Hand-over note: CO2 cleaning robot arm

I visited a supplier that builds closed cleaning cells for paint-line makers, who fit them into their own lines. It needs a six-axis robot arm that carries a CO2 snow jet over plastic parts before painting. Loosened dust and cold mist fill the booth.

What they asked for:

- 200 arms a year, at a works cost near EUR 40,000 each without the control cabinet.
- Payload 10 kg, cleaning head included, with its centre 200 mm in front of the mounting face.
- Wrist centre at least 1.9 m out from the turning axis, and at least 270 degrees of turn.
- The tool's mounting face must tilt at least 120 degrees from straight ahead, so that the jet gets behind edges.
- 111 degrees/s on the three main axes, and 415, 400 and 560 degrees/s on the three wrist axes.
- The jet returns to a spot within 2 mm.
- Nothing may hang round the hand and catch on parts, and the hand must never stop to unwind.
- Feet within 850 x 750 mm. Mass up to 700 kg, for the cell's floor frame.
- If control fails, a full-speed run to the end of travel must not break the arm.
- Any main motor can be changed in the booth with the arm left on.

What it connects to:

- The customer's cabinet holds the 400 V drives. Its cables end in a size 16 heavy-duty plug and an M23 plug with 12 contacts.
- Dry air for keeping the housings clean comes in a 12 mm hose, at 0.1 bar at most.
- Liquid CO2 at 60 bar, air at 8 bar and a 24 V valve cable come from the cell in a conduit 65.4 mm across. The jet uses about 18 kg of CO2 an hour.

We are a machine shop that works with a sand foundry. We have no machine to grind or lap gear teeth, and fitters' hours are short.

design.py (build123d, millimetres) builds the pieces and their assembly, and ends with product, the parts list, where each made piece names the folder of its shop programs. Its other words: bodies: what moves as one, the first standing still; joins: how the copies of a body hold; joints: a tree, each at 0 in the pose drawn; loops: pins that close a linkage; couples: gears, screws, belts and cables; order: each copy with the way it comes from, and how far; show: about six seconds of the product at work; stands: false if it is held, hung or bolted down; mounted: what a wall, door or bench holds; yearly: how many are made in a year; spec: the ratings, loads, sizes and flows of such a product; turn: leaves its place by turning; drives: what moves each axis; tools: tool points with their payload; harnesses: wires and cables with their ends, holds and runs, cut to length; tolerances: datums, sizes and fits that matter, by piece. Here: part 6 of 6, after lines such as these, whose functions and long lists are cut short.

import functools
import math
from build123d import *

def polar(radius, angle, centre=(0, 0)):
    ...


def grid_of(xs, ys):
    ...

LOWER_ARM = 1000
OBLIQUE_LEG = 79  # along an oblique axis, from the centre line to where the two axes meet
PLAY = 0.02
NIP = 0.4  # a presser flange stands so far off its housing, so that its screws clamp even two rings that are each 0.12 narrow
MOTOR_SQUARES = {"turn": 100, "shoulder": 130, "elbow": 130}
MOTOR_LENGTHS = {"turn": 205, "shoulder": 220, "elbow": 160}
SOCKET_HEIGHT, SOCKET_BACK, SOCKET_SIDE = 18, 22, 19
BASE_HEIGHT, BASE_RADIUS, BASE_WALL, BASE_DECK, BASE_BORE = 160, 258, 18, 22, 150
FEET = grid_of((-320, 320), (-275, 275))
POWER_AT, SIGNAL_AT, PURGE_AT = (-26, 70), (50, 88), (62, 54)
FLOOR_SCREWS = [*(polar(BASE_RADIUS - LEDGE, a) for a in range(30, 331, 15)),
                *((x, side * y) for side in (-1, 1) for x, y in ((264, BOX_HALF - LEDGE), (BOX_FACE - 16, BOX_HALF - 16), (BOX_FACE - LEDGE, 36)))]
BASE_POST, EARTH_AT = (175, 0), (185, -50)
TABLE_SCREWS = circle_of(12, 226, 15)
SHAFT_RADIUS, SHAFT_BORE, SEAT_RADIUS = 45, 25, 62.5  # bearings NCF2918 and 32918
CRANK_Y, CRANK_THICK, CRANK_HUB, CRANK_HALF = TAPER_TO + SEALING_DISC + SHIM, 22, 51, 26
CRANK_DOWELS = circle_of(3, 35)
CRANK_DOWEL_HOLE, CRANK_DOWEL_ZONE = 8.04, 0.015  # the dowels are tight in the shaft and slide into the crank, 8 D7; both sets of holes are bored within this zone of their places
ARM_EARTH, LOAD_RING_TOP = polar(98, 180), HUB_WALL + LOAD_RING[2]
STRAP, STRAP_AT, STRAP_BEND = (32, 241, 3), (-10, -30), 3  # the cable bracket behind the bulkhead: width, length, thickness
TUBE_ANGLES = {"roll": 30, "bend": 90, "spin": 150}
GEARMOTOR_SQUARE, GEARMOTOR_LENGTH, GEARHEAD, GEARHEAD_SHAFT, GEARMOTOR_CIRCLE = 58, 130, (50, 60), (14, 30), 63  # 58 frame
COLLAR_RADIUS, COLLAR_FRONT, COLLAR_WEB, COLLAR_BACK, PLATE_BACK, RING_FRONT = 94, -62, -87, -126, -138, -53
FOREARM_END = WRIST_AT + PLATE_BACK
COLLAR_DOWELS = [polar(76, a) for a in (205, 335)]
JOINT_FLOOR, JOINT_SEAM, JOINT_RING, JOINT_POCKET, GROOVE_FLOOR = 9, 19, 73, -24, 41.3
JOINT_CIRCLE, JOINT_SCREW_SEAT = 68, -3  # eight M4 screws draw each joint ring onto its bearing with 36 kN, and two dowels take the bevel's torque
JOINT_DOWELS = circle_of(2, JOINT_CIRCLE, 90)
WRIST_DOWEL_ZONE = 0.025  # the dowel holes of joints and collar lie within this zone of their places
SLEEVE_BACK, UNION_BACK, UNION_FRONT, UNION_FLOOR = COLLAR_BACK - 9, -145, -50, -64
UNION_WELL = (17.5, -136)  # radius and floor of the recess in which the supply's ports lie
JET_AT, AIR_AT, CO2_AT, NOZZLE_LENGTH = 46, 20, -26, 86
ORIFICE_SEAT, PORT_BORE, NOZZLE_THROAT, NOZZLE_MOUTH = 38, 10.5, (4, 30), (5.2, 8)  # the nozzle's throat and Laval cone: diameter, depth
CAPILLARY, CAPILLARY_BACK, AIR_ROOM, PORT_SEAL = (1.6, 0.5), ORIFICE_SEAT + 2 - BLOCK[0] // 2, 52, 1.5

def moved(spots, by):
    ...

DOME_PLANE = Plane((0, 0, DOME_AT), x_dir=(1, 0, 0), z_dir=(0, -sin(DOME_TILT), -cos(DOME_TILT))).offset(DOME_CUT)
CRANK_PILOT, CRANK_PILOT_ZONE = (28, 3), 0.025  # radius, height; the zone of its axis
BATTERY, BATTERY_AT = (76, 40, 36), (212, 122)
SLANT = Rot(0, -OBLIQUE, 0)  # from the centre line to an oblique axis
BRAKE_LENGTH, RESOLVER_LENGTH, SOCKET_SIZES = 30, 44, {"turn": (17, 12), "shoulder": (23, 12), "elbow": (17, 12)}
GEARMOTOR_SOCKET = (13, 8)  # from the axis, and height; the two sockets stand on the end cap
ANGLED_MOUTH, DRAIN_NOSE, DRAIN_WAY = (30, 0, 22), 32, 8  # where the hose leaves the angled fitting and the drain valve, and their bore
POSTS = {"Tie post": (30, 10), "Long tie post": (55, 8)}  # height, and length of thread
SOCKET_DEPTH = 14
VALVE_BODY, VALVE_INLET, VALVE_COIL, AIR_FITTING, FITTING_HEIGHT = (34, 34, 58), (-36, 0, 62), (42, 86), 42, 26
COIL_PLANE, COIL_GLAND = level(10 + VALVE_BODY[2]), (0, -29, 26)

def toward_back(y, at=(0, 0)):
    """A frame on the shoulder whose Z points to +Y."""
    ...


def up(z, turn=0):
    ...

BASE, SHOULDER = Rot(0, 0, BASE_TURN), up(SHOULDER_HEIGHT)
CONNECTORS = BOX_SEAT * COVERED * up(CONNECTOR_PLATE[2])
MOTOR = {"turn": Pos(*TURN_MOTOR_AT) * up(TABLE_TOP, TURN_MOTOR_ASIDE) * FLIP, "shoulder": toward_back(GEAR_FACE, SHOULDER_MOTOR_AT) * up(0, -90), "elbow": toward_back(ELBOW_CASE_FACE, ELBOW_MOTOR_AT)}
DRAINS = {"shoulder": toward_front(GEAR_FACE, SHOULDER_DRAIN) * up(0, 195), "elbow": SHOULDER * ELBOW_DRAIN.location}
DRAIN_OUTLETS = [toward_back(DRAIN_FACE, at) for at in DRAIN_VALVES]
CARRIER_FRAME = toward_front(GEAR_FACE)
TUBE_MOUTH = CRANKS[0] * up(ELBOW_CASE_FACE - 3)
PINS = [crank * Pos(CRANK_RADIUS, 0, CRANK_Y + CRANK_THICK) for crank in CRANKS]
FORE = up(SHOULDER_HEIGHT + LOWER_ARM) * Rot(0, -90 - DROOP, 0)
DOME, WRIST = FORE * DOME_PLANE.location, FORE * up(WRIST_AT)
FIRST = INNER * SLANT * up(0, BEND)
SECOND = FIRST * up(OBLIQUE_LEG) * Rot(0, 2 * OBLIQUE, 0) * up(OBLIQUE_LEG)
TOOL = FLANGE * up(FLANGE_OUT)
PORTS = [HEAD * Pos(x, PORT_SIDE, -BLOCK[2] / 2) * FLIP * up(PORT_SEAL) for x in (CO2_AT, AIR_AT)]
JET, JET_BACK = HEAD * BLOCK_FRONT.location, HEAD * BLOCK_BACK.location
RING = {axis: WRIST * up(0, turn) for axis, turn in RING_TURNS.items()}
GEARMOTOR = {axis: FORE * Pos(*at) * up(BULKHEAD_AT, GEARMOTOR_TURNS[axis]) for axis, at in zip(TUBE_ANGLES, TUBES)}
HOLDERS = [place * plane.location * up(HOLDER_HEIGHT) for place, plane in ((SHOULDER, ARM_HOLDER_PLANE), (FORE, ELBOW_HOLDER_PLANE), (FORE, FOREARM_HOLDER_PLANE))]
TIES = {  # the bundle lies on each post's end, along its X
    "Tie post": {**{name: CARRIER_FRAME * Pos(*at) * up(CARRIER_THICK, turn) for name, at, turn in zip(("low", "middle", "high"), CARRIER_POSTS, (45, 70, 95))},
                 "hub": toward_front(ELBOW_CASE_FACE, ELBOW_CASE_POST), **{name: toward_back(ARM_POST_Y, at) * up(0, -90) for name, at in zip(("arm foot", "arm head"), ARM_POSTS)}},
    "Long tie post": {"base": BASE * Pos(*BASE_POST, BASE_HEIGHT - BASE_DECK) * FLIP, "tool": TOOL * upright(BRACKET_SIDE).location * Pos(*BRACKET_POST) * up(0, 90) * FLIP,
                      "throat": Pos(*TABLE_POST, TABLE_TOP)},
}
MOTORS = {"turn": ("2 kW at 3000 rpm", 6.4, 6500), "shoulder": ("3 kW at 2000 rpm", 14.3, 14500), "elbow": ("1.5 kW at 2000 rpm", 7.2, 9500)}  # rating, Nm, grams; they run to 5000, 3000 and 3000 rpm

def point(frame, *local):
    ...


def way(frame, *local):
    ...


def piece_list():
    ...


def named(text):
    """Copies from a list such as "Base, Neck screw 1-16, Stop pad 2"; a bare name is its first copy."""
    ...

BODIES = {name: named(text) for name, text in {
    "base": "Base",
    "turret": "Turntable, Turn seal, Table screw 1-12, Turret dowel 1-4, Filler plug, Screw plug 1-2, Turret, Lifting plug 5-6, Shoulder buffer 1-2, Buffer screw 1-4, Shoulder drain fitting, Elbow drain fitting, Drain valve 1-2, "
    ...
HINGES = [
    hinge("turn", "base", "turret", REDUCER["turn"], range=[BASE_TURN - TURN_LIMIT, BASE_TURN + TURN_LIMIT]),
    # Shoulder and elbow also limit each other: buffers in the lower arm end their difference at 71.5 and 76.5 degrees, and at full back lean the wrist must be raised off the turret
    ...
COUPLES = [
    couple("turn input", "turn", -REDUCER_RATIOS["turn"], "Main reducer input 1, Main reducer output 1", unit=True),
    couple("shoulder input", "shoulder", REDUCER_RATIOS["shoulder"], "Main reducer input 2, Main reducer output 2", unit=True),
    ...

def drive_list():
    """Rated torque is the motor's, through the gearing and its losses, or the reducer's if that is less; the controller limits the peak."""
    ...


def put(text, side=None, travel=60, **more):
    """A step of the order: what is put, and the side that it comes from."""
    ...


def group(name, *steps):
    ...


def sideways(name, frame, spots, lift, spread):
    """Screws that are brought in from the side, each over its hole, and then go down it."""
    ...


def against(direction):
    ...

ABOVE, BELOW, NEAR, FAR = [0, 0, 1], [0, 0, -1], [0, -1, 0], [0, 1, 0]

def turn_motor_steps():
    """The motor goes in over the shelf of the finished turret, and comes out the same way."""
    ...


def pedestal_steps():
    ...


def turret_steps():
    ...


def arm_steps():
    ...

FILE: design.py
def closing_steps():
    front, side, dome, rear = way(TOOL), way(TOOL, 0, 1, 0), way(FORE * DOME_PLANE.location), way(CONNECTORS)
    return [
        put("Head bracket", front), put("Tool screw 1-6, Tool grommet", front), put("Long tie post 2", side, 130),
        group("jet", put("Orifice"), put("Capillary", way(JET)), put("Orifice seal", way(JET), 190)), group("nozzle", put("Nozzle"), put("Capillary guide", way(JET_BACK), 110)),
        group("head", put("Mixing block"), put("@jet", way(JET_BACK), 220), put("Port seal 3", way(JET_BACK)), put("Block plug", way(JET_BACK)), put("@nozzle", way(JET), 140),
              put("Port seal 1-2", way(PORTS[0])), put("Valve, Valve coil", way(PORTS[0])), put("Air fitting", way(PORTS[1]), 80)), put("@head", side, 130), put("Block screw 1-2", against(side)),
        put("Earth screw", BELOW, 160), put("Floor gasket", BELOW), put("Floor plate", BELOW), put(f"Floor screw 1-{len(FLOOR_SCREWS)}", BELOW),
        put("Cable grommet", NEAR, 220),
        group("connectors", put("Connector plate"), put("Power socket, Signal socket, Purge fitting", rear), put("Socket screw 1-4", rear)),
        put("Connector gasket", rear, 80), put("@connectors", rear, 80), put("Connector screw 1-6", rear, 80),
        put("Hub gasket 1-2", FAR), put("Hub cover 1-2", FAR), put("Hub screw 1-12", FAR),
        *(put(name, path=[[0, -0.5, 0], [0, 0, -120], [0, -100, 0]]) for name in ("Panel gasket", "Service panel")), put("Panel screw 1-6", NEAR, 14),
        put("Elbow gasket", dome, 80), put("Elbow cover", dome, 80), put("Dome screw 1-6", dome),
        put("Rim gasket", NEAR, 220), put("Lip gasket", path=[[0, 0, 3], [0, -220, 0]]), put("Drive cover", NEAR, 220), put("Tie rod 1-8", FAR, 440), put("Tie rod seal 1-8", FAR, 200), put("Tie rod nut 1-8", FAR, 200), put("Lip screw 1-4", BELOW),
        *(put(f"Holder saddle {k}", way(holder)) for k, holder in enumerate(HOLDERS, 1)),
        *(step for k, holder in enumerate(HOLDERS, 1) for step in (put(f"Holder cap {k}", way(holder)), *(put(f"Holder {part} {2 * k - 1}-{2 * k}", way(holder), 110) for part in ("washer", "screw")))),
    ]


# ---- Wiring. The controller's cabinet holds the six drives, the brake relays and the contactors that its stop button opens.
# Motors      3 x 400 V from the drives, through the power socket: shoulder 8.7 A (4 mm2, 40 A contacts); turn 4.5 A and elbow 4.7 A (1.5 mm2, 16 A); roll, bend and spin 1.1 A each (0.5 mm2, 10 A); 2.5 times that at the peak
# Brakes      24 V from a relay each, through the power socket: 0.8 A on the main axes, 0.3 A in the wrist; they hold without current. Their leads lie among the phases, and are insulated for 600 V like them
# Earth       from the power socket's leading contacts to the earth screws in the base and the lower arm, and from one of its other contacts to each motor, which earths the link that carries it
# Board       24 V, 0.3 A, and RS-422 through the signal socket; it makes 5 V and 3.3 V, and the battery's 3.6 V keeps its revolution counters
# Resolvers   with each motor's thermistor, by a screened cable of four twisted pairs to the board's sockets J1 to J6; the screen's drain wire is on pin 9
# Valve       24 V, 0.4 A from the process output, by a cable that runs in the conduit with the two hoses, and on through the rotary union's slip ring; its earth core drains the snow's static charge from the head
LINK_NETS = ["+24V", "GND", "TX_P", "TX_N", "RX_P", "RX_N", "GND"]
RESOLVER_SOCKETS = ["spin", "bend", "roll", "shoulder", "elbow", "turn"]
MOTOR_AMPS = {"turn": 4.5, "shoulder": 8.7, "elbow": 4.7, "roll": 1.1, "bend": 1.1, "spin": 1.1}
PHASE_SECTIONS = {"turn": 1.5, "shoulder": 4, "elbow": 1.5}
MOTOR_CORES = {"U": "black", "V": "brown", "W": "grey", "PE": "green-yellow", "BRAKE_P": "red", "BRAKE_N": "blue"}
CORE_COLOURS = ["white", "brown", "green", "yellow", "grey", "pink", "blue", "red", "black"]


def resolver_nets(axis):
    name = axis.upper()
    return ["EXCITE_P", "EXCITE_N", f"{name}_SIN_P", f"{name}_SIN_N", f"{name}_COS_P", f"{name}_COS_N", f"{name}_PTC", "GND", "GND"]


def end(on, by, frame, at, out, **more):
    """Where a harness ends; directions among the further words are in the frame too."""
    return {"on": named(on)[0], "by": by, "at": point(frame, *at), "out": way(frame, *out), **{word: way(frame, *value) if isinstance(value, tuple) else value for word, value in more.items()}}


def hold(frame, at, along, **by):
    return {**{word: named(copy)[0] for word, copy in by.items()}, "at": point(frame, *at), "along": way(frame, *Vector(along).normalized())}


def led(frame, *spots):
    return [point(frame, *spot) for spot in spots]


def braided(*via):
    return {"via": list(via), "cover": "braid"}


def robot_harness():
    inside = -SOCKET_DEPTH
    spots = grid_of(range(-25, 26, 10), (-14, -8.4, -2.8, 2.8, 8.4, 14)) + grid_of((-36, 36), (0,))  # 37 and 38 are the frame's earth contacts
    contacts = {str(k): point(CONNECTORS, *spot, inside) for k, spot in enumerate(moved(spots, POWER_AT), 1)}
    ends = {"power": end("Power socket", "ferrule", CONNECTORS, (*POWER_AT, inside), (0, 0, -1), pins=contacts),
            "signal": end("Signal socket", "solder", CONNECTORS, (*SIGNAL_AT, inside), (0, 0, -1), row=(1, 0, 0), pitch=2.5),
            "earth": end("Earth screw", "ring M6", BASE, (*EARTH_AT, BASE_HEIGHT - BASE_DECK), (1, 0, 0), row=(0, 0, -1)),
            "arm earth": end("Arm earth screw", "ring M6", toward_back(LOAD_RING_TOP, ARM_EARTH), (0, 0, 0), Vector(ARM_EARTH[0], -ARM_EARTH[1]).normalized(), row=(0, 0, 1)),
            "link": {"board": "Measuring board-1", "ref": "J7"},
            **{f"{axis} input": {"board": "Measuring board-1", "ref": f"J{k}", "keyed": "by length and marker sleeve"} for k, axis in enumerate(RESOLVER_SOCKETS, 1)}}
    for axis in MOTORS:
        for name, plug, side in (("power", f"M{SOCKET_SIZES[axis][0]}", -1), ("resolver", "M12 12", 1)):
            mouth = (MOTOR_SQUARES[axis] / 2 + SOCKET_HEIGHT, side * SOCKET_SIDE, SOCKET_BACK - MOTOR_LENGTHS[axis])
            ends[f"{axis} {name}"] = end(f"{axis.title()} motor resolver", plug, MOTOR[axis], mouth, (1, 0, 0), exit=(0, 0, 1))
    for axis, frame in GEARMOTOR.items():
        for name, plug, side in (("power", "Micro-Fit 2x3", 1), ("resolver", "Micro-Fit 2x5", -1)):
            mouth = (0, side * GEARMOTOR_SOCKET[0], -GEARMOTOR_LENGTH - GEARMOTOR_SOCKET[1])
            ends[f"{axis} {name}"] = end(f"{axis.title()} motor resolver", plug, frame, mouth, (0, 0, -1), row=(1, 0, 0), keyed="by length and marker sleeve")
    holds = {**{name: hold(frame, (0, 0, POSTS[piece][0] + 9), (1, 0, 0), tie=f"{piece} {k}") for piece, ties in TIES.items() for k, (name, frame) in enumerate(ties.items(), 1) if name != "tool"},
             "board": hold(SHOULDER, (165, -120, 120), (-1, 0, 0)),
             "grommet": hold(TUBE_MOUTH, (0, 0, 5), (0, 0, 1), by="Cable grommet"),
             "elbow": hold(FORE, (STRAP_AT[0] + 8, STRAP_AT[1], 0), (0, -1, 0), tie="Cable bracket"),
             "wrist": hold(FORE, (55, -20, 20), (-0.5, 1, 0.3))}
    runs = [braided("power", 192, "base"), ["signal", 202, "base"], ["earth", 120, "base"], ["arm foot", 420, *led(SHOULDER, (-66, 228, 302), (-72, 246, 270), (-88, 250, 160), (-125, 245, 90), (-148, 205, 30)), "arm earth"],
            braided("base", 537, *led(BASE, (70, 0, 75), (0, 0, 160), (0, 0, 345)), "throat"),
            braided("throat", 195, "turn power"), ["throat", 235, "turn resolver"],
            braided("throat", 170, "low", 86, "middle", 73, "high"),
            braided("middle", 255, "elbow power"), ["middle", 240, "elbow resolver"],
            braided("high", 158, "board", 155, "hub"),
            ["board", 135, "link"], *(["board", length, f"{axis} input"] for axis, length in zip(RESOLVER_SOCKETS, (205, 175, 155, 130, 120, 115))),
            braided("hub", 280, "shoulder power"), ["hub", 235, "shoulder resolver"],
            braided("hub", 345, *led(SHOULDER, (-45, -160, 78), (-55, -205, 25), (-12, -180, -3)), "grommet",
                    650, *led(SHOULDER, (0, -40, 0), (0, 235, 0), (-35, 285, 10), (-75, 262, 60), (-72, 245, 160)), "arm foot", 495, "arm head",
                    622, *led(SHOULDER, (-70, 245, 870), (-75, 262, 950), (-35, 286, 992), (0, 235, LOWER_ARM), (0, 100, LOWER_ARM)), "elbow", 200, *led(FORE, (25, -90, 0), (72, -75, 8)), "wrist"),
            *(braided("wrist", length, f"{axis} power") for axis, length in zip(GEARMOTOR, (100, 130, 150))),
            *(["wrist", length, f"{axis} resolver"] for axis, length in zip(GEARMOTOR, (85, 145, 175)))]
    wires = [["PE", "power.38", "earth.1", "4 mm2 green-yellow"], ["PE", "power.37", "arm earth.1", "1.5 mm2 flex green-yellow"]]
    for row, (axis, amps) in enumerate(MOTOR_AMPS.items()):
        main = axis in MOTORS
        for pin, (core, colour) in enumerate(MOTOR_CORES.items(), 1):
            load = amps if pin < 4 else 0 if core == "PE" else 0.8 if main else 0.3
            size = f"{PHASE_SECTIONS[axis] if main and pin < 5 else 0.5} mm2 flex {'600 V ' * (core != 'PE')}{colour}"
            wires.append([core if core == "PE" else f"{axis.upper()}_{core}", f"power.{6 * row + pin}", f"{axis} power.{pin}", size, load])
    cores = lambda nets, amps: [[net, str(pin), str(pin), colour, amps] for pin, (net, colour) in enumerate(zip(nets, CORE_COLOURS), 1)]
    cables = [{"kind": "7x0.14 screened twisted-pair robot cable", "d": 5, "from": "signal", "to": "link", "cores": cores(LINK_NETS, 0.3)},
              *({"kind": "9x0.14 screened twisted-pair robot cable", "d": 5.4, "from": f"{axis} input", "to": f"{axis} resolver", "cores": cores(resolver_nets(axis), 0.02)} for axis in RESOLVER_SOCKETS)]
    return {"name": "Robot", "after": "Block screw-1", "ends": ends, "holds": holds, "runs": runs, "wires": wires, "cables": cables}


def battery_lead():
    ends = {"cell": end("Battery", "lead", CARRIER_FRAME, (BATTERY_AT[0], BATTERY_AT[1] + BATTERY[1] / 2, 28), (0, 1, 0), row=(1, 0, 0)), "board": {"board": "Measuring board-1", "ref": "J8"}}
    return {"name": "Battery", "after": "Block screw-1", "ends": ends, "holds": {}, "runs": [["cell", 90, "board"]],
            "wires": [["BATTERY", "cell.1", "board.1", "AWG24 red", 0.1], ["GND", "cell.2", "board.2", "AWG24 black", 0.1]]}


def drain_hose(axis, k, mouth, out, length):
    """It falls all the way from a gear case to its valve in the turret's back wall."""
    ends = {"case": end(f"{axis.title()} drain fitting", "fitting", DRAINS[axis], mouth, out, fitted_in_place=True),
            "valve": end(f"Drain valve {k}", "fitting", DRAIN_OUTLETS[k - 1], (0, 0, -DRAIN_NOSE), (0, 0, -1), fitted_in_place=True)}
    return {"name": f"{axis.title()} drain", "after": "Elbow drain fitting-1", "ends": ends, "holds": {}, "runs": [["case", length, "valve"]], "wires": [],
            "cables": [{"kind": "PU hose 12x9", "d": 12, "from": "case", "to": "valve"}]}


def process_lines(start, ends, air):
    """The CO2 hose, the air hose of that size and the valve's cable, from one end to one each."""
    kinds = [{"kind": "white PTFE hose 6x3, 100 bar", "d": 6}, {"kind": f"white PU hose {air[0]}x{air[1]}", "d": air[0]},
             {"kind": "3x0.5 robot cable", "d": 4.9, "cores": [["VALVE_P", "1", "1", "brown", 0.4], ["VALVE_N", "2", "2", "blue", 0.4], ["PE", "3", "3", "green-yellow", 0]]}]
    return [{**kind, "from": start, "to": to} for kind, to in zip(kinds, ends)]


def process_hoses():
    """CO2, air and the valve's cable: from the cell's supply, in a conduit along the arms, to the rotary union's stator. The conduit is pushed into the guide once they are joined."""
    # The supply is fixed in the cell; the conduit hangs from it in a loop, whose slack winds round the base as the turret turns
    ends = {"supply": {"by": "open", "at": [-200, 950, 750], "out": [0, 0, -1]},
            "union": end("Union stator", "fitting", WRIST, (0, 4, UNION_WELL[1]), Vector(0, -0.25, -1).normalized(), fitted_in_place=True)}
    holds = {**{name: hold(holder, (0, 0, 0), (0, 1, 0), by=f"Holder cap {k}") for k, (name, holder) in enumerate(zip(("arm", "elbow", "forearm"), HOLDERS), 1)},
             "guide": hold(FORE, (0, 0, FOREARM_END - 14), (0, 0.25, 1), by="Hose guide")}
    # The loop over the elbow has slack for the arm's whole range
    runs = [{"via": ["supply", 2520, [-170, 930, 400], [-20, 780, 140], [130, 560, 100], [215, 360, 190], [235, 250, 400], [222, 218, 640], [168, 218, 915], "arm", 856, [170, 228, 1560], [145, 240, 1700], [85, 205, 1810], [15, 110, 1850], [-60, 10, 1835], "elbow", 634, "forearm"], "cover": "conduit 50"},
            {"via": ["forearm", 386, "guide"], "cover": "conduit 36"}, ["guide", 16.5, "union"]]
    return {"name": "Process", "after": "Holder saddle-3", "ends": ends, "holds": holds, "runs": runs, "wires": [], "cables": process_lines("supply", ["union"] * 3, (10, 7))}


def head_hoses():
    """The union's tails and leads: from its rotor through the hollow wrist to the head, with which they turn."""
    ends = {"union": end("Union rotor", "lead", RING["spin"], (0, 0, UNION_FRONT), (0, 0, 1)),
            "co2": end("Valve", "fitting", PORTS[0], VALVE_INLET, (0, 0, 1), fitted_in_place=True),
            "air": end("Air fitting", "fitting", PORTS[1], (0, 0, AIR_FITTING), (0, 0, 1), fitted_in_place=True),
            "coil": end("Valve coil", "screw", PORTS[0] * COIL_PLANE.location, COIL_GLAND, (0, 0, 1), row=(1, 0, 0))}
    holds = {"tool": hold(TIES["Long tie post"]["tool"], (0, 0, POSTS["Long tie post"][0] + 8), (1, 0, 0), tie="Long tie post 2")}
    runs = [{"via": ["union", 335, point(FIRST), point(FIRST, 12, 0, OBLIQUE_LEG - 8), point(SECOND), "tool"], "cover": "spiral"},
            ["tool", 242, point(TOOL, -95, -15, 110), "co2"], ["tool", 230, "air"], ["tool", 175, "coil"]]
    return {"name": "Head", "after": "Block screw-1", "ends": ends, "holds": holds, "runs": runs, "wires": [], "cables": process_lines("union", ["co2", "air", "coil"], (8, 6))}


def crank_tolerances(face, pilot, fit, depth):
    """A shaft's end or a crank's hub: its dowel holes are placed from the joint face and the pilot."""
    register = [pilot, 0, face + CRANK_PILOT[1] / 2]
    return {"datums": [[*polar(SHAFT_RADIUS - 3, 40), face], register],
            "features": [{"at": register, "size": fit, "position": CRANK_PILOT_ZONE}, *({"at": [*at, face + depth], "size": "H7", "position": CRANK_DOWEL_ZONE} for at in CRANK_DOWELS)]}


def joint_tolerances(frame, face, pilot, depth):
    """An end housing or its joint ring: the dowel holes are placed from the joint's floor and the pilot."""
    return {"datums": [point(frame, JOINT_CIRCLE, 0, face), point(frame, pilot, 0, (JOINT_FLOOR + JOINT_SEAM) / 2)],
            "features": [{"at": point(frame, *at, face + depth), "position": WRIST_DOWEL_ZONE} for at in JOINT_DOWELS]}


def collar_tolerances(face, depth):
    """Forearm, gear plate or collar: the same two dowels pass through all three."""
    return {"datums": [[*polar(COLLAR_RADIUS - 4, 90), face]], "features": [{"at": [*at, face + depth], "position": WRIST_DOWEL_ZONE} for at in COLLAR_DOWELS]}


product = {
    "name": "Six-axis hollow-wrist robot with a CO2 cleaning head",
    "yearly": 200,
    "pieces": piece_list(),
    "bodies": BODIES,

    "joins": [[*named(pair), "press"] for pair in (
        "Turn cable tube, Neck", "Elbow cable tube, Crank shaft", "Cable grommet, Elbow cable tube", "Hose guide, Forearm", "Turn seal, Turntable", "Tube seal, Elbow gear case", "Elbow seal, Seal cover", "Crank seal, Lower arm",
        "Steady bearing inner, Crank shaft", "Rod bearing outer 1, Rod", "Rod bearing outer 2, Rod", "Bend gear, Bend sleeve", "Spin gear, Spin sleeve", "Tool dowel, Tool flange", "Tool grommet, Head bracket",
        *(f"{axis.title()} pinion, {axis.title()} motor rotor" for axis in MOTORS),
        *(f"{ring} {k}, {axis.title()} pinion" for k, axis in enumerate(TUBE_ANGLES, 1) for ring in ("Pinion bearing inner", "Tube pin")),
        *(f"Tip bearing {k}, Collar" for k in range(1, 4)),
        *(f"Thin bearing inner {k}, {seat}" for k, seat in enumerate(["Spin sleeve"] * 2 + ["Idler 1"] * 2 + ["Idler 2"] * 2, 1)),
        *(f"Turret dowel {k}, {seat}" for k, seat in enumerate(["Turntable"] * 2 + ["Turret"] * 2, 1)),
        *(f"Crank dowel {k}, {seat}" for k, seat in enumerate(["Crank shaft"] * 3 + ["Elbow shaft"] * 3, 1)),
        *(f"Buffer pin {k}, {other}" for k, buffer in enumerate(("Drive buffer 1", "Drive buffer 2", "Elbow buffer 1", "Elbow buffer 2"), 1) for other in ("Lower arm", buffer)),
        "Stop dowel 1, Base", "Stop dowel 2, Base", "Arm dowel, Main reducer output 2",
        *(f"Stop pin {k}, {other}" for k in (1, 2) for other in ("Stop block", f"Stop pad {k}")),
        *(f"Joint dowel {k}, Joint ring {(k + 1) // 2}" for k in range(1, 5)),
        "Roll gear, Roll flange", "Roll pin 1, Roll flange", "Roll pin 2, Roll flange",
        "Collar dowel 1, Collar", "Collar dowel 2, Collar", "Split dowel 1, Middle half", "Split dowel 2, Middle half",
        *(f"Standoff {k}, Board carrier" for k in range(1, 7)))]
             + [[*named(pair), "glue"] for pair in ("Middle liner 1, Middle half 1", "Middle liner 2, Middle half 2", "Capillary guide, Nozzle")]
             + [[*named("Capillary, Orifice"), "solder"], *([*named(f"Tube clamp {k}, Drive tube {k}"), "clamp"] for k in (1, 2, 3))],
    "tolerances": {**{shaft: crank_tolerances(CRANK_Y, CRANK_PILOT[0] - PLAY, "h7", -7) for shaft in ("Crank shaft", "Elbow shaft")},
                   **{crank: crank_tolerances(0, CRANK_PILOT[0], "H7", 7) for crank in ("Drive crank", "Crank")},
                   **{housing: joint_tolerances(SLANT, JOINT_FLOOR, JOINT_RING, -3) for housing in ("Inner housing", "Outer housing")},
                   "Joint ring": joint_tolerances(Location(), JOINT_FLOOR + NIP, JOINT_RING - PLAY, 3),
                   "Forearm": collar_tolerances(FOREARM_END, -4), "Gear plate": collar_tolerances(COLLAR_BACK, -4), "Collar": collar_tolerances(COLLAR_BACK, 4)},
    "joints": HINGES,
    "loops": [{"between": ["rod", "forearm"], "at": point(PINS[1], 0, 0, 10), "axis": FAR}],
    "couples": COUPLES,
    "drives": drive_list(),
    "harnesses": [robot_harness(), battery_lead(), process_hoses(), head_hoses(), drain_hose("shoulder", 1, ANGLED_MOUTH, (1, 0, 0), 240), drain_hose("elbow", 2, (0, 0, FITTING_HEIGHT), (0, 0, 1), 275)],
    "tools": [{"on": "Tool flange-1", "at": point(TOOL), "payload_kg": 10}],
    # It is built and wired on a stand, with the base open below, and anchored last
    "order": [group("robot", *pedestal_steps(), group("turret", *turret_steps()), put("@turret", ABOVE, 200), *sideways("Table screw", Location(), TABLE_SCREWS, -38, 1.2),
                    *turn_motor_steps(), *arm_steps(), *closing_steps()),
              put("Anchor stud 1-4"), put("@robot", ABOVE, 80), *sideways("Anchor washer", BASE, FEET, 40, 0.6), *sideways("Anchor nut", BASE, FEET, 40, 0.6)],
    "show": [
        {"move": {"turn": -25, "shoulder": 15, "elbow": -40, "roll": 40, "bend": 50, "spin": -50}, "seconds": 1.2},
        {"move": {"turn": 25, "roll": -10, "spin": -10}, "seconds": 1.2},
        {"move": {"shoulder": 22, "elbow": -22, "bend": 30}, "seconds": 0.6},
        {"move": {"turn": -25, "roll": 35, "spin": -45}, "seconds": 1.2},
        {"move": {"shoulder": 30, "elbow": 12, "bend": 5}, "seconds": 0.6},
        {"move": {"turn": 0, "shoulder": 0, "elbow": 0, "roll": 0, "bend": 0, "spin": 0}, "seconds": 1.2},
    ],
    "stands": False,
    "mounted": named("Base, Anchor stud 1-4"),
    "spec": {
        "grams": 634000,
        "loads": [{"in": copy, "bar": 0.1} for copy in named("Base, Floor plate, Turret, Drive cover, Lower arm, Elbow housing")],  # the purge air's upper limit
        "flows": [{"of": medium, "bar": bar, "in": point(mouth, 0, 0, -2), "out": point(JET, aside, 0, NOZZLE_LENGTH - 2), "bore": bore}
                  for medium, bar, mouth, aside, bore in (("CO2", 60, PORTS[0] * Pos(*VALVE_INLET), 0, CAPILLARY[1]), ("air", 8, PORTS[1] * up(AIR_FITTING), 1.6, (NOZZLE_THROAT[0] - CAPILLARY[0]) / 2))],
    },
}
